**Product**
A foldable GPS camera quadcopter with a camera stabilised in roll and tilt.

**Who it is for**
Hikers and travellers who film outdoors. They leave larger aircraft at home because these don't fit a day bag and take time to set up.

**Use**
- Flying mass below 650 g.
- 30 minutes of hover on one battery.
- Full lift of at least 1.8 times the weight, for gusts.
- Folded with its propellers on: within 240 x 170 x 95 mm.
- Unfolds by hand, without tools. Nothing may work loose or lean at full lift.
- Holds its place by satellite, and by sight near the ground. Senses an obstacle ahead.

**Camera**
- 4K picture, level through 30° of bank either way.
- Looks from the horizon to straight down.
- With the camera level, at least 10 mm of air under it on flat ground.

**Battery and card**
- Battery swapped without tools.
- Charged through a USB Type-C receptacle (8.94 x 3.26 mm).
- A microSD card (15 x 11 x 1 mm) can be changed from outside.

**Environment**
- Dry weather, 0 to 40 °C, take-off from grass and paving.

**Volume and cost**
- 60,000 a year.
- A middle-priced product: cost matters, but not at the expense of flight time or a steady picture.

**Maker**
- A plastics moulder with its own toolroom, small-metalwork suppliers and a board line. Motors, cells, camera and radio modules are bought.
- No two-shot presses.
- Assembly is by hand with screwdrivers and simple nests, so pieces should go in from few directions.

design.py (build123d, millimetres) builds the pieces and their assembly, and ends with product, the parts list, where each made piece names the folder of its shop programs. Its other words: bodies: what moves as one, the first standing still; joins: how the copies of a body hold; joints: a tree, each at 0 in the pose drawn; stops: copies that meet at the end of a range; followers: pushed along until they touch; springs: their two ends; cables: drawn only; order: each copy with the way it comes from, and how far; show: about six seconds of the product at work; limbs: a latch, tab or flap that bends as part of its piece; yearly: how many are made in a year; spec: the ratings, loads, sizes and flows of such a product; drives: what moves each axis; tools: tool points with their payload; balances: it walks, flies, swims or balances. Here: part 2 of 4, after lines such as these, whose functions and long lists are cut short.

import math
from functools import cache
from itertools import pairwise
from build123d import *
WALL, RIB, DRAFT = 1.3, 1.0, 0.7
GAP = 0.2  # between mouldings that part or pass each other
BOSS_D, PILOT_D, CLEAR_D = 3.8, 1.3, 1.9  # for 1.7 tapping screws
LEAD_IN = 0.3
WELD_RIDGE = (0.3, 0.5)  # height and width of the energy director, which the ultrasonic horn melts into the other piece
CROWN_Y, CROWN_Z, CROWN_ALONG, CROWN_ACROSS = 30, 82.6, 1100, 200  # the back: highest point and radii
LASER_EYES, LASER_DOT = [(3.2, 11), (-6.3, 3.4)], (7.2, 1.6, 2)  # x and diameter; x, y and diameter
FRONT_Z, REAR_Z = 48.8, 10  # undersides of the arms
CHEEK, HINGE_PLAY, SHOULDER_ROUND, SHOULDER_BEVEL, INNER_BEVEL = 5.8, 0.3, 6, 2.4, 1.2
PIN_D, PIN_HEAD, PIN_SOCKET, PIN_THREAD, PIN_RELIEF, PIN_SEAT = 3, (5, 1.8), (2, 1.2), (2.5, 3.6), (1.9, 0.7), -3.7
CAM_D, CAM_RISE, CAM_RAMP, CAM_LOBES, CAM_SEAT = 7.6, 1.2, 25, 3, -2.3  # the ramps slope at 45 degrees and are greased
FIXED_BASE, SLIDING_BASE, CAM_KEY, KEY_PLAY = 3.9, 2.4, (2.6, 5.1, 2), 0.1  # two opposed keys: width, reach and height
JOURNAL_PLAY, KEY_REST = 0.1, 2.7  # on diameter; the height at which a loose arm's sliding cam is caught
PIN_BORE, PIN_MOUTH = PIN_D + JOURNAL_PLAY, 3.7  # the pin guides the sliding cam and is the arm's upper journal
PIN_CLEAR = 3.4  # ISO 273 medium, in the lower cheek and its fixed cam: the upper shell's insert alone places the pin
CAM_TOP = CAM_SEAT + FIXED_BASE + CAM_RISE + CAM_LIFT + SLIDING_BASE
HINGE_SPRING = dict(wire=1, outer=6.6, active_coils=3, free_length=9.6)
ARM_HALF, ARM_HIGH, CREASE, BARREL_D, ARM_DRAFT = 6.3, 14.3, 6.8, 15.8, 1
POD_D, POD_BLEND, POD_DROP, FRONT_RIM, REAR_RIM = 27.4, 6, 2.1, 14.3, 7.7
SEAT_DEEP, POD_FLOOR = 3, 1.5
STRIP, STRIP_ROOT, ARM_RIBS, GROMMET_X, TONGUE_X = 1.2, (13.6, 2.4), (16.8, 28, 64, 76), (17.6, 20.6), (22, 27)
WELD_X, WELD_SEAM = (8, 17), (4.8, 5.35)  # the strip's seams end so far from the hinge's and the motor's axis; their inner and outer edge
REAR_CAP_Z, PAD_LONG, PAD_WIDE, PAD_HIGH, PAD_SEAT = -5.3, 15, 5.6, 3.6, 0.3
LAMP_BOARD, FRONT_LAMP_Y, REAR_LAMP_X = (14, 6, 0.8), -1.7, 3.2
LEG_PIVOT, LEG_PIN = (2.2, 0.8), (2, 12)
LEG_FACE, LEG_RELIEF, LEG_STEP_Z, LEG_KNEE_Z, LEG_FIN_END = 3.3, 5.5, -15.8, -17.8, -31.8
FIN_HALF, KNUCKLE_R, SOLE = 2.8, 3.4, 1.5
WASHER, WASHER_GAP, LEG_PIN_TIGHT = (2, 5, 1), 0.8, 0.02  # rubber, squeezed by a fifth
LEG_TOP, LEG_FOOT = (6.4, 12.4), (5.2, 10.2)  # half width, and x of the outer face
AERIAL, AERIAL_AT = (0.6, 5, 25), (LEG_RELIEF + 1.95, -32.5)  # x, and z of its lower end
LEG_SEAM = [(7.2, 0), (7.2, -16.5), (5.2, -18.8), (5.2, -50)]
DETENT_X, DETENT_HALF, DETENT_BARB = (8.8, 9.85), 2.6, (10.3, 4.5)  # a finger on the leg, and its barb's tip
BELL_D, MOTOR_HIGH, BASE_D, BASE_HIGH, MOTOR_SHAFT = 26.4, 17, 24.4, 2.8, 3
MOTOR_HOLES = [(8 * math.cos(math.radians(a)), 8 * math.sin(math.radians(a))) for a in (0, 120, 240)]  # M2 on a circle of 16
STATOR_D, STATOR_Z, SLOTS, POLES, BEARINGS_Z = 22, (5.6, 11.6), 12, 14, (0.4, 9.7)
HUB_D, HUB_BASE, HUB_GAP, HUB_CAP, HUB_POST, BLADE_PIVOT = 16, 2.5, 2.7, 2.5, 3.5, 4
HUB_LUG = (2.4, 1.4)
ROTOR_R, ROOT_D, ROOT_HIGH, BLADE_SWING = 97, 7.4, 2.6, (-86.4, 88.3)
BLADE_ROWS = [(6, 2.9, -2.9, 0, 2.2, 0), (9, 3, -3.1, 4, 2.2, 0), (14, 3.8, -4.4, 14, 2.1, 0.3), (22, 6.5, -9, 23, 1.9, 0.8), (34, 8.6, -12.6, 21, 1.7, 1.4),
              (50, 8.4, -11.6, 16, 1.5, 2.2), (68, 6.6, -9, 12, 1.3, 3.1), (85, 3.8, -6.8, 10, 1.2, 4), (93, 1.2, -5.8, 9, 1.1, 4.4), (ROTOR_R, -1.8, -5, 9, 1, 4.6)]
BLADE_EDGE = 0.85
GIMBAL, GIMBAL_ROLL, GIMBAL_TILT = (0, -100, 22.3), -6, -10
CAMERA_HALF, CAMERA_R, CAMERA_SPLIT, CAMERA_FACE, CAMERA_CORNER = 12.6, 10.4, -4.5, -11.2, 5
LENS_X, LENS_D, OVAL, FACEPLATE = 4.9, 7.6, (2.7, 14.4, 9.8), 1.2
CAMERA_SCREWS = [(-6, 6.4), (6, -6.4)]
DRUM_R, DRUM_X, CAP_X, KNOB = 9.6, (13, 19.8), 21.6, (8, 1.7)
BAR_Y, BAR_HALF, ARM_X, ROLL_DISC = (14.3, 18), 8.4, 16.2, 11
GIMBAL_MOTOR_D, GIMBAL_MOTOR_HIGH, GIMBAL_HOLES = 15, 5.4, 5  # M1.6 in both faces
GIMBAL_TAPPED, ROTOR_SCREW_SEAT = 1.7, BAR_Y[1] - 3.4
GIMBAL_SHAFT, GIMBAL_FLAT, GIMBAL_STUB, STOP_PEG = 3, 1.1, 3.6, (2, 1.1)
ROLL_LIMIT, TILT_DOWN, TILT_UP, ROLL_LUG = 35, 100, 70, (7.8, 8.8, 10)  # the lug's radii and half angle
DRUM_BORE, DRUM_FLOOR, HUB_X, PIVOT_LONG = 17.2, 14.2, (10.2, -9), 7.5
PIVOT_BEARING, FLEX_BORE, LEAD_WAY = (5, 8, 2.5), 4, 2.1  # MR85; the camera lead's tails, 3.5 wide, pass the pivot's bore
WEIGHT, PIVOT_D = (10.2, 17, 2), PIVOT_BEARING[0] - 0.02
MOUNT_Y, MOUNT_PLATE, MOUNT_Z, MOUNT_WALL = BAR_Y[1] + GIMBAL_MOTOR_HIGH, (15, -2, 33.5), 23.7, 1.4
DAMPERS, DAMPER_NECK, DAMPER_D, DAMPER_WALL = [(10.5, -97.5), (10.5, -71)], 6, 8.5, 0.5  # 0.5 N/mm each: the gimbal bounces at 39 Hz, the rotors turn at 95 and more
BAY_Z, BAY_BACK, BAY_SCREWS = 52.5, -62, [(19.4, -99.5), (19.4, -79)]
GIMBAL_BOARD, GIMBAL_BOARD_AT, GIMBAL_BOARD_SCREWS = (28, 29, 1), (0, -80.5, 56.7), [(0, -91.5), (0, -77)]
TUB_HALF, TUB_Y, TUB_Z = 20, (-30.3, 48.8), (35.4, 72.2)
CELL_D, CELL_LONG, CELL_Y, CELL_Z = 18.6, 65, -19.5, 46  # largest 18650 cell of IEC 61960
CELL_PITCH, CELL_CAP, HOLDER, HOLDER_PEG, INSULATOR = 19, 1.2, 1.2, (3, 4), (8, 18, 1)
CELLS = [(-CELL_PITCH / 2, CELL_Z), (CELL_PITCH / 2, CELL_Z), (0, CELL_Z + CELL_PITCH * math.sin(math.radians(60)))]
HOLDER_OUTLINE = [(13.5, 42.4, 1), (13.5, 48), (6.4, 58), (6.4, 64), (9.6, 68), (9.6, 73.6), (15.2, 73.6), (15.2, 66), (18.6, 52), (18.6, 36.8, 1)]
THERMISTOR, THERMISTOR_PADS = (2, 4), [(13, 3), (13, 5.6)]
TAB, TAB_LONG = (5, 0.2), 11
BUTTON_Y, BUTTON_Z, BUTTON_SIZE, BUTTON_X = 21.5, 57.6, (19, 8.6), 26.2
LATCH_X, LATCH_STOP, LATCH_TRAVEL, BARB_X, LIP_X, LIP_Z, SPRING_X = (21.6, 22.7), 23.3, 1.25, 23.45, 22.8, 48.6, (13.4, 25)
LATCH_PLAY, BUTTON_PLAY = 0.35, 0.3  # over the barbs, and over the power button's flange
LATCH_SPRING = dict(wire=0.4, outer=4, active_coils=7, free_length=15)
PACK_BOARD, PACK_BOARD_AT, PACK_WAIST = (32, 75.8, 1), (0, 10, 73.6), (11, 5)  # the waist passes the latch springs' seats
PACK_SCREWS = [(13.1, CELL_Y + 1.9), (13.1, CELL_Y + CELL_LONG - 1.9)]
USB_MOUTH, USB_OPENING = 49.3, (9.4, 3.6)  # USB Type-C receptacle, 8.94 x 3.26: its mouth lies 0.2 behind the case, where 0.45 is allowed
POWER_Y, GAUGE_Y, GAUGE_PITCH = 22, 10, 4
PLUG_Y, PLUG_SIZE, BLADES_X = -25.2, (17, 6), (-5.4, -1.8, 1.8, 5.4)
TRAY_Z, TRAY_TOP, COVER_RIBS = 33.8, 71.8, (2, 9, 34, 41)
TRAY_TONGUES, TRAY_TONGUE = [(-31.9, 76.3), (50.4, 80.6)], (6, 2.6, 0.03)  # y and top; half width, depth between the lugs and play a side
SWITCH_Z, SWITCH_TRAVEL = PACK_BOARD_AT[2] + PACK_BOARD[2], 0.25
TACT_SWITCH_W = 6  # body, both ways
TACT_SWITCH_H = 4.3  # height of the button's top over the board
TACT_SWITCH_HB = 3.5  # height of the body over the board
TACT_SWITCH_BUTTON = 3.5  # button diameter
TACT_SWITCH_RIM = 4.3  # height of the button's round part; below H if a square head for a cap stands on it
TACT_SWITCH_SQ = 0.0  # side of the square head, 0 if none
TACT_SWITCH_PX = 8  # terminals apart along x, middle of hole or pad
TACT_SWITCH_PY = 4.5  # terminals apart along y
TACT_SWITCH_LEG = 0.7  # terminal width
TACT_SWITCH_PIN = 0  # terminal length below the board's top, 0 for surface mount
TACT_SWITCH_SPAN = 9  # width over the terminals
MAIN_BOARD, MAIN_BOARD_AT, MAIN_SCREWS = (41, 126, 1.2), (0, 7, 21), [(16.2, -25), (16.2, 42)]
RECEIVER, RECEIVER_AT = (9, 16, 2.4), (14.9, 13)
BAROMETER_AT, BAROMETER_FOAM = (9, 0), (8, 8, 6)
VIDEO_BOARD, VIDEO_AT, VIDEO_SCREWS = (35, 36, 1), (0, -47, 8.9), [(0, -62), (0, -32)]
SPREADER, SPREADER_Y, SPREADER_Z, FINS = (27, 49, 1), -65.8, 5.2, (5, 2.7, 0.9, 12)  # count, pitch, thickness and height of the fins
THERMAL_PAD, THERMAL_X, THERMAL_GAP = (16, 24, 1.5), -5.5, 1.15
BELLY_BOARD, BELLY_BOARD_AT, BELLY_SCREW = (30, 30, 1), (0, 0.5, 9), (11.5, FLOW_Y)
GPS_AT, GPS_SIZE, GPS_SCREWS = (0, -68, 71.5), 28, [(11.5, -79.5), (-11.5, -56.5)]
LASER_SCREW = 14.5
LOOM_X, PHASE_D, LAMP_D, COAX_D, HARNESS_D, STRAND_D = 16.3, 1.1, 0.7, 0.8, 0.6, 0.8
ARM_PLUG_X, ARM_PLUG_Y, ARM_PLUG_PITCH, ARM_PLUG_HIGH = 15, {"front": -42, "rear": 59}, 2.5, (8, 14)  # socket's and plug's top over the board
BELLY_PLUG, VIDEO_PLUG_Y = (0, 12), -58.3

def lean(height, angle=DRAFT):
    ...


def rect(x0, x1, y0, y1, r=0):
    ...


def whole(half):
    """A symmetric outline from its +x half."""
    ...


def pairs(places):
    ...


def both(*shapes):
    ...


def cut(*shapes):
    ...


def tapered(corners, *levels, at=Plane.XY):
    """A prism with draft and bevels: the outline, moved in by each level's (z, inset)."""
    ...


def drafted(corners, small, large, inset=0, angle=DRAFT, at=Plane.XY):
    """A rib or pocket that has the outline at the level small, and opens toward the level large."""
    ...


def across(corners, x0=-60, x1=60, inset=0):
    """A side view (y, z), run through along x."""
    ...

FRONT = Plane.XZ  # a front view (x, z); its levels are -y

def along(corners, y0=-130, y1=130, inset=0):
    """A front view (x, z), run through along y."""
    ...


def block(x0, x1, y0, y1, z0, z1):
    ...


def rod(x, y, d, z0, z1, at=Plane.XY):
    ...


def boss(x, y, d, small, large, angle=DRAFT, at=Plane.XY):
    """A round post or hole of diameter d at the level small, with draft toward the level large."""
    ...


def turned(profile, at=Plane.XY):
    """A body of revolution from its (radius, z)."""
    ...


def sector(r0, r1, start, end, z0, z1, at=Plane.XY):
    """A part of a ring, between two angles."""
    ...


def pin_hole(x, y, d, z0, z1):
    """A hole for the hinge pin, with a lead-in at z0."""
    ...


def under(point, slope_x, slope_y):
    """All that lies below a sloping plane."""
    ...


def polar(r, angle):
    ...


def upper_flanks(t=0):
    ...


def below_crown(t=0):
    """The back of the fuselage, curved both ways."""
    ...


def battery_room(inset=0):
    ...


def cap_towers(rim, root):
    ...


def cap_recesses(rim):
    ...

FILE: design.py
def make_lamp_cap():
    """Closes a rear pod from below, and lets the lamp shine through on both sides of the foot pad."""
    with BuildPart() as cap:
        add(turned([(0, REAR_CAP_Z), (10.4, REAR_CAP_Z), (12.8, -3.5), (13.1, -POD_DROP), (12.4, -POD_DROP), (12.35, -0.1), (11.3, -0.1), (11.2, -3), (9.9, REAR_CAP_Z + 1.4), (0, REAR_CAP_Z + 1.4)]))
        add(cap_towers(REAR_RIM, REAR_CAP_Z + 0.7))
        add([Rot(0, 0, turn) * along([(9, REAR_CAP_Z + 0.7), (11.6, -3.4), (11.6, -0.1), (9, -0.1)], -2.4, 2.4) for turn in (120, 240)])
        add([block(REAR_LAMP_X - 2, REAR_LAMP_X + 3, y, y + RIB, REAR_CAP_Z + 1, -1.6) for y in (LAMP_BOARD[0] / 2 - RIB, -LAMP_BOARD[0] / 2)])
        cut(*cap_recesses(REAR_RIM), *[rod(x, y, 2.2, 0, 6) for x, y in MOTOR_HOLES[1:]])
        cut(drafted(rect(-PAD_LONG / 2 - 0.1, PAD_LONG / 2 + 0.1, -PAD_WIDE / 2 - 0.1, PAD_WIDE / 2 + 0.1, 1.1), REAR_CAP_Z + PAD_SEAT, -7))
    return cap.part


def leg_section(z, inner, t=0):
    """Flat toward the hinge, bowed like the pod on the outside."""
    share = (-POD_DROP - z) / (FRONT_Z - POD_DROP)
    half, outer = (top + share * (foot - top) - t for top, foot in zip(LEG_TOP, LEG_FOOT))
    edge, side = outer - (1.7 - 0.9 * share) * (1 - t / 3), half - 0.12
    flats = Wire.make_polygon([(edge, side, z), (inner, half, z), (inner, -half, z), (edge, -side, z)], close=False)
    return Wire([*flats.edges(), Edge.make_three_point_arc((edge, -side, z), (outer, 0, z), (edge, side, z))])


def leg_hollow():
    """Room for the aerial, and a slot between the cheeks of the fin for its lead."""
    shaft = Solid.make_loft([leg_section(-POD_DROP + 1, LEG_RELIEF + 1.1, 1.3), leg_section(AERIAL_AT[1], LEG_RELIEF + 1.6, 1.7)], ruled=True)
    slot = drafted(rect(0.5, LEG_RELIEF + 2, -0.7, 0.7), -29, -POD_DROP + 1) - along([(0, LEG_KNEE_Z), (0, -30), (4.6, -30)], -3, 3)
    pad = drafted(rect(DETENT_X[0], 14, -DETENT_HALF, DETENT_HALF), -POD_DROP, AERIAL_AT[1] - 1, angle=0.5) + block(DETENT_X[0], 14, -DETENT_HALF, DETENT_HALF, -POD_DROP, 0)  # under the detent finger
    return shaft - pad + slot + drafted(rect(-3, LEG_RELIEF + 2, -1.08, 1.08), -POD_DROP, 6)


def foot_hollow():
    return drafted(rect(LEG_FACE + 1.9, LEG_FOOT[1] - 1.7, -3.6, 3.6), AERIAL_AT[1] - 1.4, -FRONT_Z, angle=0.7)


def make_leg():
    (x, z), foot = LEG_PIVOT, SOLE - FRONT_Z
    with BuildPart() as leg:
        add(Solid.make_loft([leg_section(-POD_DROP, LEG_FACE), leg_section(foot, LEG_FACE)], ruled=True))
        cut(along([(0, 0), (LEG_RELIEF, 0), (LEG_RELIEF, LEG_STEP_Z), (LEG_FACE, LEG_KNEE_Z), (0, LEG_KNEE_Z)], -9, 9))
        # a long facet down each outer edge
        facet = Solid.make_loft([Wire.make_polygon([(a, b, h), (a + 4, b - 4, h), (a + 4, b, h)]) for a, b, h in ((9.6, 7, -14), (7.6, 7, -16), (8.1, 6.6, -44))], ruled=True)
        seam = along([*LEG_SEAM, (14, -50), (14, 0)], 0, 9) & drafted([(LEG_TOP[0] - 0.15, 0), (LEG_FOOT[0] - 0.2, -FRONT_Z), (9, -FRONT_Z), (9, 0)], 4, 14, angle=1, at=Plane.YZ)
        cut(facet, facet.mirror(Plane.XZ), seam, seam.mirror(Plane.XZ))
        fin = along([(x - KNUCKLE_R, z + KNUCKLE_R, KNUCKLE_R - 0.05), (x - KNUCKLE_R, LEG_KNEE_Z), (LEG_FACE + 0.5, LEG_FIN_END - 1.5), (x + KNUCKLE_R, LEG_FIN_END - 1.5), (x + KNUCKLE_R, z + KNUCKLE_R, KNUCKLE_R - 0.05)], -4, 4)
        add(fin & tapered(rect(-FIN_HALF, FIN_HALF, -40, 10), (x - 4, lean(4, 0.5)), (x + 4, -lean(4, 0.5)), at=Plane.YZ))
        cut(leg_hollow(), foot_hollow(), rod(x, z, LEG_PIN[0] + 0.2, -4, 4, FRONT))
        # the detent finger and the washers hold the leg down with about 150 N mm
        (back, face), (tip, peak) = DETENT_X, DETENT_BARB
        add(along([(back, -POD_DROP), (face, -POD_DROP), (face, peak - tip + face), (tip, peak), (face, peak + 0.6), (back + 0.08, peak + 0.6)], -DETENT_HALF, DETENT_HALF))
    return leg.part


def make_sole():
    with BuildPart() as sole:
        with BuildSketch():
            with Locations(((LEG_FACE + LEG_FOOT[1] - 0.4) / 2, 0)):
                RectangleRounded(LEG_FOOT[1] - 0.4 - LEG_FACE, 2 * LEG_FOOT[0], 1)
        extrude(amount=SOLE)
    return sole.part


def make_friction_washer():
    return ring(*WASHER)


def make_wire_grommet():
    """Grips an arm's wires in its slot, with a snout toward the hinge; x as for the arms."""
    with BuildPart() as grommet:
        add(across(whole([(WELD_SEAM[0] + 0.05, STRIP), (WELD_SEAM[0], 8), (4.1, 11)]), *GROMMET_X))
        add(drafted(rect(-1.5, 1.5, 1.6, 10.2, 1), GROMMET_X[0] - 2.5, GROMMET_X[0], angle=5, at=Plane.YZ))
        cut(across(rect(-PHASE_D / 2, PHASE_D / 2, 2.5, 9.3, 0.4), 0, 30))
    return grommet.part


def hinge_cam(base, key, d, bore):
    """Three ramped lobes on a ring with two opposed keys; d is its diameter at the back."""
    with BuildPart() as cam:
        for k in range(CAM_LOBES):
            spans = ((base, (180 / CAM_LOBES + CAM_RAMP) / 2), (base + CAM_RISE, (180 / CAM_LOBES - CAM_RAMP) / 2))
            middle = k * 360 / CAM_LOBES
            add(Solid.make_loft([Wire.make_polygon([(*polar(r, middle + way * half), z) for r, way in ((1, -1), (7, -1), (7, 1), (1, 1))]) for z, half in spans], ruled=True))
        add(rod(0, 0, d + 1, 0, base))
        add(boss(0, 0, d - 2 * lean(base + CAM_RISE, 0.5), base + CAM_RISE, 0, angle=0.5), mode=Mode.INTERSECT)
        add(tapered(rect(-CAM_KEY[1], CAM_KEY[1], -CAM_KEY[0] / 2, CAM_KEY[0] / 2, 0.3), (0, 0), (key, 0)))
        cut(pin_hole(0, 0, bore, 0, base + CAM_RISE))
    return cam.part


def make_fixed_cam():
    """It sits in the lower cheek, and its ring is the arm's lower journal."""
    return hinge_cam(FIXED_BASE, CAM_KEY[2], CAM_D + 0.05, PIN_CLEAR)


def make_sliding_cam():
    return hinge_cam(SLIDING_BASE, SLIDING_BASE - 0.1, CAM_D - JOURNAL_PLAY, PIN_BORE)


PIN_LONG = ARM_HIGH + HINGE_PLAY - PIN_SEAT


def make_hinge_pin():
    (head, high), (thread, long), (neck, wide) = PIN_HEAD, PIN_THREAD, PIN_RELIEF
    with BuildPart() as pin:
        add(turned([(0, -high), (head / 2 - 0.3, -high), (head / 2, 0.3 - high), (head / 2, 0), (PIN_D / 2, 0), (PIN_D / 2, PIN_LONG), (neck / 2, PIN_LONG),
                    (neck / 2, PIN_LONG + wide), (thread / 2, PIN_LONG + wide), (thread / 2, PIN_LONG + long - 0.3), (thread / 2 - 0.3, PIN_LONG + long), (0, PIN_LONG + long)]))
        with BuildSketch(Plane.XY.offset(-high)):
            RegularPolygon(PIN_SOCKET[0] / 2, 6, major_radius=False)  # hexagon key, ISO 2936
        extrude(amount=PIN_SOCKET[1], mode=Mode.SUBTRACT)
    return pin.part


def coil(spring, length):
    with BuildPart() as tube:
        with BuildSketch():
            Circle(spring["outer"] / 2)
            Circle(spring["outer"] / 2 - spring["wire"], mode=Mode.SUBTRACT)
        extrude(amount=length)
    return tube.part


HINGE_SPRING_LONG, LATCH_SPRING_LONG = ARM_HIGH - WALL - CAM_TOP, SPRING_X[1] - SPRING_X[0]


def make_hinge_spring():
    return coil(HINGE_SPRING, HINGE_SPRING_LONG)


def make_latch_spring():
    return coil(LATCH_SPRING, LATCH_SPRING_LONG)


# Motors, bought: z from the mounting face

def make_motor_base():
    with BuildPart() as base:
        add([rod(0, 0, BASE_D, 0, BASE_HIGH), rod(0, 0, 8.8, 0, BEARINGS_Z[1] + 3)])
        cut(rod(0, 0, 6, 0, MOTOR_HIGH), rod(0, 0, 7, 0, BEARINGS_Z[0] + 3), rod(0, 0, 7, BEARINGS_Z[1], MOTOR_HIGH), *[rod(x, y, 2, 0, BASE_HIGH) for x, y in MOTOR_HOLES])
        with BuildSketch():
            with PolarLocations(8.6, 3, start_angle=60):
                RectangleRounded(5.4, 6, 1.5)
        extrude(amount=BASE_HIGH, mode=Mode.SUBTRACT)
    return base.part


def make_motor_windings():
    with BuildPart() as stator:
        with BuildSketch(Plane.XY.offset(STATOR_Z[0])):
            Circle(STATOR_D / 2)
            Circle(STATOR_D / 2 - 0.8, mode=Mode.SUBTRACT)
            with PolarLocations(STATOR_D / 2, SLOTS, start_angle=180 / SLOTS):
                Rectangle(3, 1.2, mode=Mode.SUBTRACT)
            Circle(6.2)
            Circle(4.4, mode=Mode.SUBTRACT)
        extrude(amount=STATOR_Z[1] - STATOR_Z[0])
        with BuildSketch(Plane.XY.offset(STATOR_Z[0] - 1.4)):
            with PolarLocations(8.1, SLOTS):
                Rectangle(4.3, 2.8)
        extrude(amount=STATOR_Z[1] - STATOR_Z[0] + 2.8)
    return stator.part


def make_motor_bell():
    r, shaft, roof = BELL_D / 2, MOTOR_SHAFT / 2 - 0.01, MOTOR_HIGH - 3.2
    with BuildPart() as bell:
        add(turned([(0, -0.9), (shaft, -0.9), (shaft, -0.2), (2.1, -0.2), (2.1, BEARINGS_Z[0] - 0.03), (shaft, BEARINGS_Z[0] - 0.03), (shaft, BEARINGS_Z[1] + 3.03), (2.1, BEARINGS_Z[1] + 3.03),
                    (2.1, roof), (r - 0.9, roof), (r - 0.9, SEAT_DEEP + 0.3), (r, SEAT_DEEP + 0.3), (r, MOTOR_HIGH - 1), (r - 1.4, MOTOR_HIGH), (shaft, MOTOR_HIGH), (shaft, MOTOR_HIGH + 2.3), (0, MOTOR_HIGH + 2.3)]))
        with BuildSketch(Plane.XY.offset(STATOR_Z[0] - 0.5)):
            with PolarLocations(STATOR_D / 2 + 0.9, POLES):
                Rectangle(1.3, 3.8)  # magnets
        extrude(amount=STATOR_Z[1] - STATOR_Z[0] + 1)
        add([block(-HUB_LUG[0] / 2, HUB_LUG[0] / 2, y - 0.8, y + 0.8, MOTOR_HIGH - 0.5, MOTOR_HIGH + HUB_LUG[1]) for y in (-7.1, 7.1)])
        cut(*both(rod(BLADE_PIVOT, 0, 1.6, roof, MOTOR_HIGH)), *[rod(*polar(9.9, 60 * k), 2.8, roof, MOTOR_HIGH) for k in range(6)], Rot(0, 0, 40) * rod(0, MOTOR_HIGH - 2.1, 1.8, r - 1.5, r + 1, Plane.YZ))
    return bell.part


def ring(bore, outside, high):
    with BuildPart() as part:
        Cylinder(outside / 2, high, align=(Align.CENTER, Align.CENTER, Align.MIN))
        Hole(bore / 2)
    return part.part


def make_motor_bearing():
    return ring(MOTOR_SHAFT + 0.02, 7, 3)


# Propellers

def make_hub():
    with BuildPart() as hub:
        add([boss(0, 0, HUB_D - 0.07, HUB_BASE, 0), *both(rod(BLADE_PIVOT, 0, HUB_POST, 0, HUB_BASE + HUB_GAP))])
        add([tapered([(0, way * 3.2), (0.9, way * 4.4), (0.9, way * 7.8), (-0.9, way * 7.8), (-0.9, way * 4.4)], (HUB_BASE, 0), (HUB_BASE + HUB_GAP, 0)) for way in (1, -1)])  # stops for the folded blades
        cut(rod(0, 0, MOTOR_SHAFT + 0.1, 0, HUB_BASE), *both(rod(BLADE_PIVOT, 0, 1.75, 0, 6)))
        cut(*[block(-HUB_LUG[0] / 2 - KEY_PLAY, HUB_LUG[0] / 2 + KEY_PLAY, y - 1.2, y + 1.2, 0, HUB_LUG[1] + 0.1) for y in (-7.4, 7.4)])
    return hub.part


def make_hub_cap():
    with BuildPart() as cap:
        add(turned([(0, 0), (HUB_D / 2, 0), (HUB_D / 2 - 0.04, HUB_CAP - 0.5), (HUB_D / 2 - 0.6, HUB_CAP), (0, HUB_CAP)]))
        with Locations(*[(x, 0, HUB_CAP) for x in (BLADE_PIVOT, -BLADE_PIVOT)]):
            CounterBoreHole(0.9, 1.75, 1.3)
    return cap.part


def blade_station(row, sense):
    """Leading edge, middle of the camber line and trailing edge at one radius."""
    r, lead, trail, pitch, thick, rise = row
    slope, x, z = math.tan(math.radians(pitch)), r - BLADE_PIVOT, ROOT_HIGH / 2 + rise
    camber, middle = 0.04 * (lead - trail) * min(pitch / 10, 1), (lead + trail) / 2
    return [Vector(x, sense * y, z + slope * y + up) for y, up in ((lead, 0), (middle, camber), (trail, 0))]


def blade(sense):
    edge, sections = Vector(0, 0, BLADE_EDGE / 2), []
    for row in BLADE_ROWS:
        (lead, middle, trail), half = blade_station(row, sense), Vector(0, 0, row[4] / 2)
        sections.append(Wire([Edge.make_three_point_arc(lead + edge, middle + half, trail + edge), Edge.make_line(trail + edge, trail - edge),
                              Edge.make_three_point_arc(trail - edge, middle - half, lead - edge), Edge.make_line(lead - edge, lead + edge)]))
    with BuildPart() as part:
        add([Solid.make_loft(sections), rod(0, 0, ROOT_D, 0, ROOT_HIGH)])
        cut(rod(0, 0, HUB_POST + 0.2, 0, ROOT_HIGH))
    return part.part


def make_blade_a():
    return blade(-1)


def make_blade_b():
    return blade(1)


# Camera and gimbal

def camera_face(inset=0):
    return rect(-CAMERA_HALF + inset, CAMERA_HALF - inset, -CAMERA_R + inset, CAMERA_R - inset, CAMERA_CORNER - inset)


def oval(grow=0):
    x, long, high = OVAL
    return rect(x - long / 2 - grow, x + long / 2 + grow, -high / 2 - grow, high / 2 + grow, high / 2 + grow - 0.05)


def camera_back_skin(t=0):
    sides = tapered(camera_face(), (-CAMERA_SPLIT + t, t - lean(t)), (-12, t + lean(12 - CAMERA_SPLIT)), at=FRONT)
    return sides & across([(-8, -CAMERA_R - 0.2), (CAMERA_R, -CAMERA_R - 0.2, CAMERA_R), (CAMERA_R, CAMERA_R + 0.2, CAMERA_R), (-8, CAMERA_R + 0.2)], -15, 15, t)


def keyed_shaft(z0, z1, grow=0, at=Plane.XY):
    """The gimbal motors' shaft with its flat."""
    return (rod(0, 0, GIMBAL_SHAFT + 2 * grow, z0, z1) - block(GIMBAL_FLAT + grow, 3, -3, 3, z0, z1)).transform_shape(at.reverse_transform)


def camera_bores():
    return [keyed_shaft(HUB_X[0] - 0.5, 14, 0.03, Plane.YZ), rod(0, 0, PIVOT_D + 0.06, -14, HUB_X[1] + 0.5, Plane.YZ)]


def camera_recesses():
    return [boss(x, z, 3, -CAMERA_SPLIT - 1.7, -12, at=FRONT) for x, z in CAMERA_SCREWS]


def make_camera_back():
    inside = camera_back_skin(0.5)
    with BuildPart() as shell:
        add(camera_back_skin())
        cut(camera_back_skin(1.2))
        add([drafted(rect(x, math.copysign(13, x), -half, half), half + 0.1, -11, at=FRONT) & inside for x, half in zip(HUB_X, (2.8, 3.7))])
        add([boss(x, z, 4.8, -CAMERA_SPLIT - 0.5, -12, at=FRONT) & inside for x, z in CAMERA_SCREWS])
        add([drafted(rect(x - 1.8, x + 1.8, z, 1.7 * z), -CAMERA_SPLIT - 0.5, -12, at=FRONT) & inside for x, z in CAMERA_SCREWS])
        cut(*camera_bores(), *camera_recesses(), *[rod(x, z, 1.6, 0, 5, FRONT) for x, z in CAMERA_SCREWS])
    return shell.part


def make_camera_front():
    face = -CAMERA_FACE
    with BuildPart() as shell:
        add(tapered(camera_face(), (-CAMERA_SPLIT, 0), (face - 0.3, 0.15), (face, 0.4), at=FRONT))
        cut(tapered(camera_face(1.2), (-CAMERA_SPLIT, 0), (face - 2 * FACEPLATE, 0.12), at=FRONT))
        cut(tapered(camera_face(1.4), (face - FACEPLATE, 0), (face, 0), at=FRONT) - tapered(oval(), (face - 2, 0), (face + 1, 0), at=FRONT))
        add([boss(x, z, 3, -CAMERA_SPLIT + 0.5, face - 1.8, angle=1.5, at=FRONT) for x, z in CAMERA_SCREWS])
        cut(rod(LENS_X, 0, LENS_D + 0.2, 5, 12, FRONT), *[rod(x, z, 1.1, 4, face - 2 * FACEPLATE, FRONT) for x, z in CAMERA_SCREWS])
    return shell.part


def make_faceplate():
    with BuildPart() as plate:
        add(tapered(camera_face(1.45), (0, 0), (FACEPLATE, 0)))
        cut(tapered(oval(0.05), (0, 0), (FACEPLATE, 0)))
    return plate.part

def make_camera_module():
    """Image board with lens holder and lens; its board is the spigot between the camera's shells."""
    with BuildPart() as module:
        add(tapered(camera_face(1.3), (-CAMERA_SPLIT - 0.5, 0), (-CAMERA_SPLIT + 0.5, 0), at=FRONT))
        add([tapered(rect(LENS_X - 4.4, LENS_X + 4.4, -4.4, 4.4, 1), (5, 0), (8, 0), at=FRONT), rod(LENS_X, 0, LENS_D, 8, -CAMERA_FACE - 0.2, FRONT), block(-7, -1, -4, -3, -2.5, 2.5)])
        cut(turned([(0, 10.4), (1.6, 10.4), (3.3, 11.1), (0, 11.1)], FRONT.shift_origin((LENS_X, 0, 0))), *[rod(x, z, 1.6, 3, 6, FRONT) for x, z in CAMERA_SCREWS])
    return module.part


def yoke_side():
    """A drum, and the arm that runs back from it to the bar, in side view."""
    with BuildSketch(Plane.YZ) as side:
        Circle(DRUM_R)
        Polygon((0.6, -DRUM_R + 0.1), (BAR_Y[1], -BAR_HALF), (BAR_Y[1], BAR_HALF), (0.6, DRUM_R - 0.1), align=None)
    return side.sketch.face()


def yoke_pockets():
    """The drums' bores and the channels in the arms, open to the sides."""
    drum = boss(0, 0, DRUM_BORE - 0.1, DRUM_FLOOR, 21, at=Plane.YZ)
    channel = tapered(rect(5, BAR_Y[1] - 1.3, -BAR_HALF + 1.2, BAR_HALF - 1.2, 1), (ARM_X + 1.3, 0), (21, -0.05), at=Plane.YZ)
    notch = block(ARM_X + 1.3, 21, 12, BAR_Y[1] + 1, -LEAD_WAY, LEAD_WAY)
    left, right = both(drum + channel + notch)
    _, outside, wide = PIVOT_BEARING
    seat = boss(0, 0, WEIGHT[0] - 0.2, -DRUM_FLOOR - wide, -DRUM_FLOOR, at=Plane.YZ) - rod(0, 0, outside + 0.06, -DRUM_FLOOR - wide, -DRUM_FLOOR, Plane.YZ)
    # The pitch rotor's peg runs in a slot, whose ends stop the camera.
    peg = math.degrees(math.asin(STOP_PEG[0] / 2 / GIMBAL_HOLES))
    slot = sector(GIMBAL_HOLES - 1.25, GIMBAL_HOLES + 1.25, -90 - TILT_UP - peg, -90 + TILT_DOWN + peg, 12, 15, Plane.YZ)
    return left + rod(0, 0, 4.4, 12, 15, Plane.YZ) + slot, right - seat + rod(0, 0, outside - 0.9, -15, -12, Plane.YZ)


ROLL_SIDE = Plane((0, 0, 0), (0, 0, 1), (0, 1, 0))  # levels are y, x is up


def bar_holes():
    """Seats for the roll rotor's shaft, peg and screws, and two open grooves in which the leads are laid."""
    grooves = both(block(ROLL_DISC + 0.5, 21, BAR_Y[1] - 1.6, BAR_Y[1] + 1, -LEAD_WAY, LEAD_WAY))
    peg = rod(0, -GIMBAL_HOLES, STOP_PEG[0] + 0.1, BAR_Y[1] - STOP_PEG[1] - 0.3, 19, ROLL_SIDE)
    return [*grooves, peg, keyed_shaft(13, 19, 0.04, ROLL_SIDE), *[rod(z, 0, 1.8, 13, 19, ROLL_SIDE) for z in (GIMBAL_HOLES, -GIMBAL_HOLES)]]


def bar_seats():
    """Flat seats for the roll motor's screws, which run out at the bar's edges."""
    return [block(-1.9, 1.9, 13, ROTOR_SCREW_SEAT, low, low + 9) for low in (GIMBAL_HOLES - 1.9, -GIMBAL_HOLES - 7.1)]


def make_yoke():
    with BuildPart() as yoke:
        extrude(yoke_side(), amount=DRUM_X[1], both=True)
        add(along(rect(-DRUM_X[1] - 1, DRUM_X[1] + 1, -BAR_HALF, BAR_HALF), BAR_Y[0] - 2, BAR_Y[1]) & block(-ARM_X, ARM_X, 0, 20, -20, 20))
        cut(tapered(rect(-ARM_X, ARM_X, -20, BAR_Y[0], 2), (-12, -lean(12)), (0, 0), (12, -lean(12))))
        add(rod(0, 0, 2 * ROLL_DISC, BAR_Y[0] + 0.3, BAR_Y[1], ROLL_SIDE) - tapered(rect(-ARM_X, ARM_X, -20, BAR_Y[0] + 0.3), (-12, -lean(12)), (0, 0), (12, -lean(12))))
        add(both(turned([(0, DRUM_X[0]), (DRUM_R - 0.3, DRUM_X[0] + 0.3), (DRUM_R, DRUM_X[0] + 0.6), (DRUM_R, ARM_X + 1), (0, ARM_X + 1)], Plane.YZ)))
        add(sector(*ROLL_LUG[:2], -ROLL_LUG[2], ROLL_LUG[2], BAR_Y[1], BAR_Y[1] + 2.6, ROLL_SIDE))  # meets the stops in the mount's cup
        cut(*yoke_pockets(), *bar_holes(), *bar_seats())
    return yoke.part


def make_yoke_cap():
    with BuildPart() as cap:
        extrude(yoke_side().translate((DRUM_X[1], 0, 0)), amount=CAP_X - DRUM_X[1], dir=(1, 0, 0))
        cut(turned([(DRUM_R - 1.3, CAP_X), (DRUM_R + 0.6, CAP_X - 1.9), (14, CAP_X - 1.9), (14, CAP_X)], Plane.YZ) & block(0, 30, -15, 0, -15, 15))
        cut(*[along([(CAP_X, way * (DRUM_R - 1.3)), (CAP_X - 1.9, way * (DRUM_R + 0.6)), (CAP_X, way * 12)], 0, 20) for way in (1, -1)])
        add(turned([(0, CAP_X - 0.5), (KNOB[0] / 2, CAP_X - 0.5), (KNOB[0] / 2 - 0.1, CAP_X + KNOB[1] - 0.4), (KNOB[0] / 2 - 0.5, CAP_X + KNOB[1]), (0, CAP_X + KNOB[1])], Plane.YZ))
        # a spigot for the drum, which also centres the pitch motor; its gap lets the lead out
        add(rod(0, 0, DRUM_BORE - 0.1, DRUM_X[1] - 1.2, DRUM_X[1], Plane.YZ) - rod(0, 0, GIMBAL_MOTOR_D + 0.1, 18, 20, Plane.YZ) - block(18, 20, 0, 10, -3, 3))
        cut(boss(0, 0, KNOB[0] - 2.8, CAP_X + 0.4, DRUM_X[1], at=Plane.YZ))
    return cap.part


def make_camera_pivot():
    """A hollow pin through the idle bearing, threaded over the camera's lead. z from under its flange."""
    with BuildPart() as pin:
        add(turned([(FLEX_BORE / 2, -0.6), (3, -0.6), (3, 0), (PIVOT_D / 2, 0), (PIVOT_D / 2, PIVOT_LONG - 0.2), (PIVOT_D / 2 - 0.2, PIVOT_LONG), (FLEX_BORE / 2, PIVOT_LONG)]))
    return pin.part


def make_balance_weight():
    """Two of these in the idle drum weigh against the pitch motor."""
    return ring(*WEIGHT)


def make_pivot_bearing_inner():
    return ring(PIVOT_BEARING[0], 6.2, PIVOT_BEARING[2])


def make_pivot_bearing_outer():
    return ring(6.26, *PIVOT_BEARING[1:])


def make_gimbal_stator():
    with BuildPart() as stator:
        add([rod(0, 0, GIMBAL_MOTOR_D, 0, GIMBAL_TAPPED), rod(0, 0, 5.6, 0, 3.65)])
        with BuildSketch(Plane.XY.offset(1.9)):
            with PolarLocations(4.1, 9):
                Rectangle(3.2, 1.7)  # wound teeth
        extrude(amount=1.5)
        cut(rod(0, 0, GIMBAL_SHAFT + 0.06, 0, 4), *both(rod(GIMBAL_HOLES, 0, 1.6, 0, GIMBAL_TAPPED)))
    return stator.part


def make_gimbal_rotor():
    r, face = GIMBAL_MOTOR_D / 2, GIMBAL_MOTOR_HIGH
    with BuildPart() as rotor:
        add(turned([(0, 0.2), (GIMBAL_SHAFT / 2, 0.2), (GIMBAL_SHAFT / 2, face - GIMBAL_TAPPED), (r - 1.5, face - GIMBAL_TAPPED), (r - 1.5, 1.9), (r, 1.9), (r, face), (0, face)]))
        add([keyed_shaft(face, face + GIMBAL_STUB), rod(0, GIMBAL_HOLES, STOP_PEG[0], face, face + STOP_PEG[1])])
        cut(*both(rod(GIMBAL_HOLES, 0, 1.6, face - GIMBAL_TAPPED, face)))
    return rotor.part


def damper_holes():
    return [rod(x, y - GIMBAL[1], DAMPER_NECK, MOUNT_Z - 1, MOUNT_Z + MOUNT_WALL + 1) for x, y in pairs(DAMPERS)]


def make_gimbal_mount():
    """Hangs on the dampers and carries the roll motor in a cup."""
    half, y0, y1 = MOUNT_PLATE
    back, plate = MOUNT_Y + MOUNT_WALL, rect(-half, half, MOUNT_Z - 0.15, MOUNT_Z + MOUNT_WALL + 0.15)
    with BuildPart() as mount:
        add(tapered(plate, (-y0, lean(back - y0, 0.5)), (-back, 0), (-y1, lean(y1 - back, 0.5)), at=FRONT))
        add(along(whole([(6, 0), (6, 14), (10, MOUNT_Z + 0.5)]), MOUNT_Y, back))
        add(boss(0, 0, 20.4, BAR_Y[1] + 0.6, back, at=ROLL_SIDE))
        add(both(drafted(rect(3.5, 4.7, 8.8, MOUNT_Z + 0.7), -BAR_Y[1] - 1.4, -MOUNT_Y - 0.5, at=FRONT)))
        cut(boss(0, 0, 18, MOUNT_Y - 1, BAR_Y[1], at=ROLL_SIDE), rod(0, 0, GIMBAL_MOTOR_D + 0.1, MOUNT_Y - 2, MOUNT_Y, ROLL_SIDE))
        cut(along(rect(-4.2, 4.2, -1.7, 1.7, 0.5), 20, 26))  # passes the roll motor's plug, JST SH 7 x 2.8
        stop = ROLL_LIMIT + ROLL_LUG[2]
        add(both(sector(ROLL_LUG[0], 9.4, stop, stop + 16, BAR_Y[1] + 1.4, MOUNT_Y - 0.5, ROLL_SIDE)))
        cut(*[rod(z, 0, 1.8, 20, 26, ROLL_SIDE) for z in (GIMBAL_HOLES, -GIMBAL_HOLES)], *damper_holes())
    return mount.part


DAMPER_Z = GIMBAL[2] + MOUNT_Z


def damper_room():
    """The hollow of the ball, and the bore through both necks."""
    bore, top = DAMPER_NECK / 2 - DAMPER_WALL, BAY_Z - DAMPER_Z
    with BuildPart() as room:
        with BuildSketch(Plane.XZ):
            with BuildLine():
                Polyline((bore, top - 0.85), (bore, top + 4), (0, top + 4), (0, -3), (bore, -3), (bore, MOUNT_WALL + 0.85))
                ThreePointArc((bore, MOUNT_WALL + 0.85), (DAMPER_D / 2 - DAMPER_WALL, (MOUNT_WALL + top) / 2), (bore, top - 0.85))
            make_face()
        revolve(axis=Axis.Z)
    return room.part


def make_damper():
    """A hollow ball of 30 Shore A between two grooved necks."""
    neck, flange, top, lip = DAMPER_NECK / 2, DAMPER_NECK / 2 + 0.8, BAY_Z - DAMPER_Z, 0.55
    with BuildPart() as damper:
        with BuildSketch(Plane.XZ):
            with BuildLine():
                Polyline((neck + 0.2, top - lip), (flange, top - lip), (flange, top), (neck, top), (neck, top + WALL), (flange, top + WALL), (flange, top + WALL + lip), (neck, top + WALL + 1.2), (0, top + WALL + 1.2),
                         (0, -1.2), (neck, -1.2), (flange, -lip), (flange, 0), (neck, 0), (neck, MOUNT_WALL), (flange, MOUNT_WALL), (flange, MOUNT_WALL + lip), (neck + 0.2, MOUNT_WALL + lip))
                ThreePointArc((neck + 0.2, MOUNT_WALL + lip), (DAMPER_D / 2, (MOUNT_WALL + top) / 2), (neck + 0.2, top - lip))
            make_face()
        revolve(axis=Axis.Z)
        cut(damper_room())
    return damper.part


def make_gimbal_bay():
    """Roof and louvred back wall of the gimbal's recess."""
    top, board = BAY_Z + WALL, GIMBAL_BOARD_AT[2]
    with BuildPart() as bay:
        add(tapered(rect(-21.8, 21.8, -102.5, BAY_BACK + 1.2, 2), (BAY_Z, 0), (top, 0.02)))
        add(drafted(rect(-20, 20, BAY_BACK - 0.5, BAY_BACK + 0.5), 13, BAY_Z + 0.3, angle=0.5))
        add([boss(x, y, BOSS_D, board, BAY_Z + 0.5) for x, y in GIMBAL_BOARD_SCREWS])
        cut(*[drafted(rect(k * 4 - 1, k * 4 + 1, BAY_BACK - 2, BAY_BACK + 2), 26, 12) for k in range(-4, 5)], block(-6, 6, BAY_BACK - 4.6, BAY_BACK - 1, 50, 56))
        cut(*[rod(x, y, DAMPER_NECK, 50, 56) for x, y in pairs(DAMPERS)], *[rod(x, y, CLEAR_D, 50, 56) for x, y in pairs(BAY_SCREWS)], *[rod(x, y, PILOT_D, 50, board) for x, y in GIMBAL_BOARD_SCREWS])
    return bay.part


# Battery and its tray

def tub_skin(t=0, top=TUB_Z[1]):
    return tapered(rect(-TUB_HALF, TUB_HALF, *TUB_Y, 2.5), (TUB_Z[0] + t, t - lean(t)), (top, t - lean(top - TUB_Z[0])))


def plug_outline(grow=0):
    return rect(-PLUG_SIZE[0] / 2 - grow, PLUG_SIZE[0] / 2 + grow, PLUG_Y - PLUG_SIZE[1] / 2 - grow, PLUG_Y + PLUG_SIZE[1] / 2 + grow)


def spring_notches():
    return both(drafted(rect(17, 23, BUTTON_Y - 2.2, BUTTON_Y + 2.2), BUTTON_Z - 2.1, 74))


def make_battery_tub():
    rim, half = TUB_Y[1] + lean(TUB_Z[1] - TUB_Z[0]), USB_OPENING[0] / 2 - 0.1
    with BuildPart() as tub:
        add(tub_skin())
        cut(tub_skin(1.2, 74))
        add([drafted(rect(-TUB_HALF + 0.6, TUB_HALF - 0.6, y - 0.6, y + 0.6), CELL_Z - 3, TUB_Z[0] + 0.6) for y in (-10, 13, 36)])
        cut(*[rod(x, z, CELL_D + 0.2, -40, 14, FRONT) - under((0, 0, TUB_Z[0] + 1.2), 0, 0) for x, z in CELLS[:2]])
        # ribs that the cell holders bear on in a crash
        ahead, behind = CELL_Y - HOLDER - 0.1, CELL_Y + CELL_LONG + HOLDER + 0.1
        for y0, y1 in ((TUB_Y[0] - 1, ahead), (behind, TUB_Y[1] + 1)):
            add(both(tapered(rect(13.6, 15, y0, y1), (TUB_Z[0] + 0.6, 0), (66, lean(30, 0.5))) & tub_skin(0.6)))
        add(tapered(rect(-half, half, rim - 1.2, rim), (TUB_Z[1], 0), (SWITCH_Z - 0.2, 0.02)))  # closes the charging port's notch from below
        cut(tapered(plug_outline(0.05), (34, 0), (38, 0)), *spring_notches())
        cut(*[tapered(rect(x - 1, x + 1, y, y + 15, 0.8), (34, 0), (38, 0)) for x in (-2.2, 2.2) for y in (-6, 17)])  # cooling air from the side vents
    return tub.part


def valleys(d):
    """Where a rod of diameter d lies between two cells, outside the block."""
    out = CELL_PITCH / math.sqrt(12) + math.sqrt(((CELL_D + d) / 2 + 0.02) ** 2 - (CELL_PITCH / 2) ** 2)
    return [(x, sum(z for _, z in CELLS) / 3 + z) for x, z in (polar(out, angle) for angle in (30, 150, 270))]


def holder_pilots():
    return [rod(x, y, PILOT_D, PACK_BOARD_AT[2] - 4.8, PACK_BOARD_AT[2] + 1) for x, y in pairs(PACK_SCREWS[:1])]


def make_cell_holder():
    """One at each end of the cells: its pegs keep them apart, its frame stops them lengthwise, and its posts carry the board."""
    (x, y), top = PACK_SCREWS[0], PACK_BOARD_AT[2]
    with BuildPart() as holder:
        add(along(whole(HOLDER_OUTLINE), CELL_Y - HOLDER, CELL_Y))
        add([boss(u, z, HOLDER_PEG[0] - 2 * lean(HOLDER_PEG[1]), -CELL_Y - HOLDER_PEG[1], -CELL_Y, at=FRONT) for u, z in valleys(HOLDER_PEG[0])])
        add(both(tapered(rect(x - BOSS_D / 2, x + BOSS_D / 2, top - 5.8, top), (-CELL_Y, 0), (-y - BOSS_D / 2, lean(BOSS_D, 0.5)), at=FRONT)))
        cut(*holder_pilots())
    return holder.part


def make_cell_insulator():
    """Fish paper between a cell's rim and the strip on its plus cap."""
    return ring(*INSULATOR)


def make_thermistor():
    d, long = THERMISTOR
    with BuildPart() as bead:
        Cylinder(d / 2, long)
        fillet(bead.edges().filter_by(GeomType.CIRCLE), 0.5)
    return bead.part


def cover_room(t):
    ends = drafted(rect(-40, 40, TUB_Y[0] - 0.4 + t, TUB_Y[1] + 0.4 - t), 84, TUB_Z[1]) + block(-40, 40, -40, 60, 40, TUB_Z[1])
    return below_crown(t) & upper_flanks(t) & ends


def button_outline(grow=0):
    long, high = BUTTON_SIZE
    return rect(BUTTON_Y - long / 2 - grow, BUTTON_Y + long / 2 + grow, BUTTON_Z - high / 2 - grow, BUTTON_Z + high / 2 + grow, 2 + grow)


def button_windows():
    return both(across(button_outline(0.15), 22.6, 27))


def charge_port():
    """A notch that comes down over the USB Type-C receptacle."""
    half, top = USB_OPENING[0] / 2, SWITCH_Z + 1.63 + USB_OPENING[1] / 2
    return along([(half + 0.1, 70), (half, top, 0.5), (-half, top, 0.5), (-half - 0.1, 70)], 47.6, 52)


def make_battery_cover():
    inside, rim = below_crown(WALL / 2), TUB_HALF + lean(TUB_Z[1] - TUB_Z[0])
    (high, wide), half = WELD_RIDGE, LATCH_SPRING["outer"] / 2 + 0.4
    with BuildPart() as cover:
        add(below_crown() & upper_flanks() & battery_room(GAP))
        cut(cover_room(WALL))
        add(both(drafted(rect(rim - 1.2, rim, TUB_Y[0] + 0.2, TUB_Y[1] - 0.1), TUB_Z[1], 84) & inside))
        # a ridge on each of these ribs, which is welded into the tub's rim
        add(both(along([(rim - 0.6 - wide / 2, TUB_Z[1]), (rim - 0.6, TUB_Z[1] - high), (rim - 0.6 + wide / 2, TUB_Z[1])], TUB_Y[0] + 2, TUB_Y[1] - 2)))
        # ribs that locate the tub and back the flaps
        add(both(*[along([(rim + 0.2, 52), (rim + 0.02, TUB_Z[1]), (rim - 0.6, TUB_Z[1]), (rim - 0.6, 84), (27, 84), (27, 52)]) & drafted(rect(10, 30, y - RIB / 2, y + RIB / 2), 52, 84, angle=0.5)
                   & inside & upper_flanks(WALL / 2) for y in COVER_RIBS]))
        # a seat for each latch spring
        seat = drafted(rect(SPRING_X[0] - RIB, 17, BUTTON_Y - half - RIB, BUTTON_Y + half + RIB), BUTTON_Z - 2.2, 84, angle=0.5)
        add(both((seat - tapered(rect(SPRING_X[0], 19, BUTTON_Y - half, BUTTON_Y + half), (BUTTON_Z - 3, -0.02), (84, lean(27, 0.5)))) & inside))
        cut(*button_windows(), charge_port())
        cut(boss(0, POWER_Y, 9.4, 79, 84), *[boss((k - 1.5) * GAUGE_PITCH, GAUGE_Y, 1.3, 79, 84) for k in range(4)])
    return cover.part


def make_battery_latch():
    back, face = LATCH_X
    with BuildPart() as latch:
        add([across(button_outline(1.2), back, LATCH_STOP), block(back, face, BUTTON_Y - 5, BUTTON_Y + 5, LIP_Z - 3, BUTTON_Z)])
        add(along([(face - 0.2, LIP_Z - LATCH_PLAY), (BARB_X, LIP_Z - LATCH_PLAY), (BARB_X, LIP_Z - 1.1), (face, LIP_Z - 3), (face - 0.2, LIP_Z - 3)], BUTTON_Y - 5, BUTTON_Y + 5))
        add(tapered(button_outline(), (LATCH_STOP, 0), (BUTTON_X - 0.5, 0.04), (BUTTON_X, 0.5), at=Plane.YZ))
        add(tapered(rect(BUTTON_Y - 8, BUTTON_Y + 8, BUTTON_Z + 1.4, BUTTON_Z + 3.6, 1), (BUTTON_X, 0), (BUTTON_X + 0.7, 0.4), at=Plane.YZ))
        cut(drafted(button_outline(-1.2), SPRING_X[1], back, at=Plane.YZ))
        add(boss(BUTTON_Y, BUTTON_Z, 2.6, SPRING_X[1] - 1.2, SPRING_X[1], angle=10, at=Plane.YZ))
    return latch.part


def make_power_button():
    """z from the switch's plunger. Its face lies 0.3 below the cover's, out of a thumb's way."""
    flange = CROWN_Z - WALL - 0.16 - BUTTON_PLAY - SWITCH_Z - TACT_SWITCH_H
    with BuildPart() as button:
        add(turned([(0, 0), (1.2, 0), (1.3, flange + 0.2), (3.3, flange + 0.2), (3.4, flange - 1), (5.6, flange - 1), (5.6, flange), (4.5, flange), (4.45, flange + 1.2), (4.1, flange + 1.4), (0, flange + 1.4)]))
    return button.part


def make_tact_switch_body():
    side, pin = TACT_SWITCH_W / 2, TACT_SWITCH_PX / 2
    leg = [(side - 0.3, 1), (side - 0.3, 1.3), (side + 0.7, 1.3), (side + 0.7, 0.3), (TACT_SWITCH_SPAN / 2, 0.3), (TACT_SWITCH_SPAN / 2, 0), (side + 0.4, 0), (side + 0.4, 1)]
    if TACT_SWITCH_PIN:  # kinked, so that it holds in the board until it is soldered
        leg = [(side - 0.3, 1), (side - 0.3, 1.3), (pin + 0.15, 1.3), (pin + 0.15, 0), (TACT_SWITCH_SPAN / 2, -1), (pin + 0.15, -2), (pin + 0.1, -TACT_SWITCH_PIN),
               (pin - 0.1, -TACT_SWITCH_PIN), (pin - 0.15, -2), (TACT_SWITCH_SPAN / 2 - 0.3, -1), (pin - 0.15, 0), (pin - 0.15, 1)]
    with BuildPart() as body:
        with Locations((0, 0, (TACT_SWITCH_HB - 0.4) / 2)):
            Box(TACT_SWITCH_W, TACT_SWITCH_W, TACT_SWITCH_HB - 0.4)
        with Locations((0, 0, TACT_SWITCH_HB - 0.2)):
            Box(TACT_SWITCH_W - 0.3, TACT_SWITCH_W - 0.3, 0.4)  # the steel cover
        with Locations(*[(s * 0.38 * TACT_SWITCH_W, t * 0.38 * TACT_SWITCH_W, TACT_SWITCH_HB + 0.1) for s in (-1, 1) for t in (-1, 1)]):
            Cylinder(0.07 * TACT_SWITCH_W, 0.2)  # the pegs that rivet it on
        with Locations((0, 0, TACT_SWITCH_HB)):
            Cylinder(TACT_SWITCH_BUTTON / 2 + 0.1, 2.6, mode=Mode.SUBTRACT)
        for y in (-TACT_SWITCH_PY / 2, TACT_SWITCH_PY / 2):
            with BuildSketch(Plane.XZ.offset(y)):
                with BuildLine():
                    Polyline(*leg, close=True)
                make_face()
                mirror(about=Plane.YZ)
            extrude(amount=TACT_SWITCH_LEG / 2, both=True)
    return body.part


def make_tact_switch_button():
    with BuildPart() as button:
        with Locations((0, 0, TACT_SWITCH_HB - 0.8)):
            Cylinder(TACT_SWITCH_BUTTON / 2, TACT_SWITCH_RIM - TACT_SWITCH_HB + 0.8, align=(Align.CENTER, Align.CENTER, Align.MIN))
        chamfer(button.faces().sort_by(Axis.Z)[-1].edges(), 0.15)
        if TACT_SWITCH_SQ:
            with Locations((0, 0, (TACT_SWITCH_RIM + TACT_SWITCH_H) / 2)):
                Box(TACT_SWITCH_SQ, TACT_SWITCH_SQ, TACT_SWITCH_H - TACT_SWITCH_RIM)  # a cap presses onto it
    return button.part


def make_cell():
    r = CELL_D / 2
    with BuildPart() as cell:
        add(turned([(0, 0), (r - 0.4, 0), (r, 0.5), (r, CELL_LONG - CELL_CAP - 0.5), (r - 0.4, CELL_LONG - CELL_CAP), (3.3, CELL_LONG - CELL_CAP), (3.3, CELL_LONG), (0, CELL_LONG)]))
    return cell.part


def tab(long):
    with BuildPart() as strip:
        with BuildSketch():
            with Locations((long / 2 - TAB[0] / 2, 0)):
                RectangleRounded(long, TAB[0], 1)
        extrude(amount=TAB[1])
    return strip.part


def make_cell_link():
    return tab(CELL_PITCH + TAB[0])


def make_cell_tab():
    return tab(TAB_LONG)


def make_fuse():
    with BuildPart() as fuse:
        add([tab(TAB_LONG), block(2.2, 5.4, -2, 2, -1.2, 0)])
    return fuse.part


SOCKET_TOP, BLADE_TOP = TUB_Z[0] + 8, TUB_Z[0] + 5.5


def make_battery_socket():
    with BuildPart() as socket:
        add([tapered(plug_outline(), (TUB_Z[0], 0), (SOCKET_TOP, 0)), block(-11, 11, PLUG_Y - 3, PLUG_Y + 3, TUB_Z[0] + 1.2, TUB_Z[0] + 2.4)])
        cut(*[block(x - 0.42, x + 0.42, PLUG_Y - 2.1, PLUG_Y + 2.1, TUB_Z[0], BLADE_TOP + 0.5) for x in BLADES_X])
    return socket.part


def make_battery_plug():
    with BuildPart() as plug:
        add(tapered(plug_outline(), (MAIN_BOARD_AT[2] + MAIN_BOARD[2], 0), (TUB_Z[0] - 0.3, 0)))
        add([block(x - 0.4, x + 0.4, PLUG_Y - 2, PLUG_Y + 2, TRAY_Z, BLADE_TOP) for x in BLADES_X])
    return plug.part


def tray_skin(t=0, top=78):
    return tapered(rect(-TUB_HALF, TUB_HALF, *TUB_Y, 2.5), (TRAY_Z + t, t - 1.65 - lean(t)), (top, t - 1.65 - lean(top - TRAY_Z)))


TRAY_RIM = [(-40, TRAY_TOP), (-28.5, TRAY_TOP), (-25, 42, 3), (43, 42, 3), (47, TRAY_TOP), (60, TRAY_TOP), (60, 90), (-40, 90)]


def tray_wells():
    return [boss(x, y, 4, MAIN_BOARD_AT[2] + MAIN_BOARD[2] + 1.3, TRAY_Z + 3) for x, y in pairs(MAIN_SCREWS)]


def tray_tongue(y, top):
    """It stands on the rim of an end wall; its corners are cut for a lead-in."""
    (half, deep, _), corner = TRAY_TONGUE, 2 * LEAD_IN
    side = [(half + lean(top - deep - TRAY_TOP, 0.5), TRAY_TOP), (half - lean(deep - corner, 0.5), top - corner), (half - corner, top)]
    return along(whole(side)) & tapered(rect(-2 * half, 2 * half, y - RIB / 2, y + RIB / 2), (TRAY_TOP, 0), (top, lean(top - TRAY_TOP, 0.5)))


def make_battery_tray():
    board = MAIN_BOARD_AT[2] + MAIN_BOARD[2]
    with BuildPart() as tray:
        add(tray_skin())
        cut(tray_skin(WALL, 79), across(TRAY_RIM))
        add([tray_tongue(y, top) for y, top in TRAY_TONGUES])
        add([boss(x, y, 6, board, TRAY_Z + 0.5) for x, y in pairs(MAIN_SCREWS)])
        add(both(block(8, 8 + RIB, -16, 46, TRAY_Z + 1, TUB_Z[0])))  # rails on which the battery stands
        cut(*tray_wells(), *[rod(x, y, CLEAR_D, board, TRAY_Z) for x, y in pairs(MAIN_SCREWS)], tapered(plug_outline(0.3), (TRAY_Z - 1, 0), (TRAY_Z + 2, 0)))
        cut(*[tapered(rect(-5, 5, y, y + 14, 2), (TRAY_Z - 1, 0), (TRAY_Z + 2, 0)) for y in (-14, 6, 26)])
    return tray.part


# Boards and flat pieces: each about its own middle, underside at z = 0

def sheet(size, holes=(), d=CLEAR_D, about=(0, 0), r=2):
    with BuildPart() as flat:
        with BuildSketch():
            RectangleRounded(size[0], size[1], r)
            for x, y in holes:
                with Locations((x - about[0], y - about[1])):
                    Circle(d / 2, mode=Mode.SUBTRACT)
        extrude(amount=size[2])
    return flat.part


def make_main_board():
    return sheet(MAIN_BOARD, pairs(MAIN_SCREWS), about=MAIN_BOARD_AT)


def make_battery_board():
    (x, half), y = PACK_WAIST, BUTTON_Y - PACK_BOARD_AT[1]
    with BuildPart() as board:
        add(sheet(PACK_BOARD, pairs(PACK_SCREWS), about=PACK_BOARD_AT))
        cut(*both(tapered(rect(x, 20, y - half, y + half, 1), (-1, 0), (2, 0))))
    return board.part


def make_gimbal_board():
    return sheet(GIMBAL_BOARD, GIMBAL_BOARD_SCREWS, about=GIMBAL_BOARD_AT)


def make_belly_board():
    return sheet(BELLY_BOARD, pairs([BELLY_SCREW]), about=BELLY_BOARD_AT)


def make_lamp_board():
    return sheet(LAMP_BOARD, r=1)


def spreader_section():
    """(y, z) of the extrusion: a plate under the video module, and fins behind it."""
    (_, long, thick), (count, pitch, fin, high) = SPREADER, FINS
    teeth = [(long - k * pitch - dy, z) for k in range(count) for dy, z in ((0, thick), (0, thick + high), (fin, thick + high), (fin, thick))]
    return [(0, 0), (long, 0), *teeth[1:], (0, thick)]


def make_heat_spreader():
    """y from its front edge."""
    with BuildPart() as spreader:
        with BuildSketch(Plane.YZ):
            Polygon(*spreader_section(), align=None)
        extrude(amount=SPREADER[0] / 2, both=True)
        cut(*[rod(x, y - SPREADER_Y, BOSS_D + 0.4, 0, SPREADER[2]) for x, y in VIDEO_SCREWS])
    return spreader.part


def make_thermal_pad():
    return sheet(THERMAL_PAD, r=1)


def make_cell_pad():
    return sheet((9, 40, 3), r=1)


def make_barometer_foam():
    """A black, open-celled pad, drawn free: it gives way over the barometer, and keeps the sun and the rotors' gusts off its port."""
    return sheet(BAROMETER_FOAM, r=1)


def make_gps_shield():
    return sheet((GPS_SIZE, GPS_SIZE, 0.3), GPS_SCREWS, about=GPS_AT)


# Bought modules

def make_video_module():
    with BuildPart() as module:
        add(sheet(VIDEO_BOARD, VIDEO_SCREWS, about=VIDEO_AT))
        can, plug = SPREADER_Z + SPREADER[2] + THERMAL_GAP - VIDEO_AT[2], VIDEO_PLUG_Y - VIDEO_AT[1]
        add([block(THERMAL_X - 8.5, THERMAL_X + 8.5, -12.5, 12.5, can, 0), block(3.4, 17.4, -6.5, 6.5, -2.5, 0)])  # the processor's can, and the card's socket
        add([block(-14, -2, -6, 6, 1, 2.4), block(3, 12, -14, -11, 1, 2.5), block(-17.5, -11.7, plug - 1.5, plug + 1.5, 1, 4)])
        cut(block(4, 18, -5.6, 5.6, -2.35, -1.25))  # microSD card, 15 x 11 x 1: it ends 0.4 inside the flank
    return module.part


def make_gps_module():
    with BuildPart() as module:
        add(sheet((GPS_SIZE, GPS_SIZE, 1), GPS_SCREWS, about=GPS_AT))
        add([tapered(rect(-9, 9, -11, 7, 2), (1, 0), (5, 0)), block(6, 14, 7.2, 10.5, 1, 3.6)])
    return module.part


def make_laser_module():
    """z as for the bezel."""
    with BuildPart() as module:
        add([block(-17, 17, -4.5, 4.5, -5.5, -4.5), block(-10.5, 10.5, -4.5, 4.5, -9.5, -1.5), *[rod(x, 0, d - 1.6, -1.5, 0.8) for x, d in LASER_EYES]])
        cut(*both(rod(LASER_SCREW, 0, CLEAR_D, -6, -4)))
    return module.part


def make_flow_sensor():
    with BuildPart() as sensor:
        add([block(-3.5, 3.5, -3.5, 3.5, -3.2, 0), rod(0, 0, 4.2, -5.1, -3.2)])
    return sensor.part


def make_receiver():
    wide, long, high = RECEIVER
    with BuildPart() as module:
        add([block(-wide / 2, wide / 2, -long / 2, long / 2, 0, 0.8), block(1 - wide / 2, wide / 2 - 1, 4 - long / 2, long / 2 - 1, 0.8, high), rod(0, 2 - long / 2, 2, 0.8, 2)])  # board, can and U.FL socket
    return module.part


def arm_plug_outline(key):
    """One cut corner keys it: at +y for key A (1), at -y for key B (-1)."""
    x, y = 1.2, 2.5 * ARM_PLUG_PITCH - 0.2
    return [(u, key * v) for u, v in ((-x, -y), (x, -y), (x, y - 0.8), (x - 0.8, y), (-x, y))]


def keyed_socket(key):
    with BuildPart() as socket:
        add([block(-1.8, 1.8, -6.8, 6.8, 0, ARM_PLUG_HIGH[0]), block(1.8, 2.8, -1.2, 1.2, 4.5, 6.5)])
        cut(tapered(arm_plug_outline(key), (1.5, 0), (ARM_PLUG_HIGH[0], 0)))
    return socket.part

def keyed_plug(key):
    low, high = ARM_PLUG_HIGH
    with BuildPart() as plug:
        add([tapered(arm_plug_outline(key), (1.5, 0), (low, 0)), block(-1.8, 1.8, -6.8, 6.8, low, high), block(1.8, 3.8, -1.5, 1.5, low + 1, low + 2), block(2.9, 3.8, -1.5, 1.5, 4, high - 1)])
    return plug.part


def make_arm_socket():
    return keyed_socket(1)


def make_arm_plug():
    return keyed_plug(1)


def make_arm_socket_b():
    return keyed_socket(-1)


def make_arm_plug_b():
    return keyed_plug(-1)
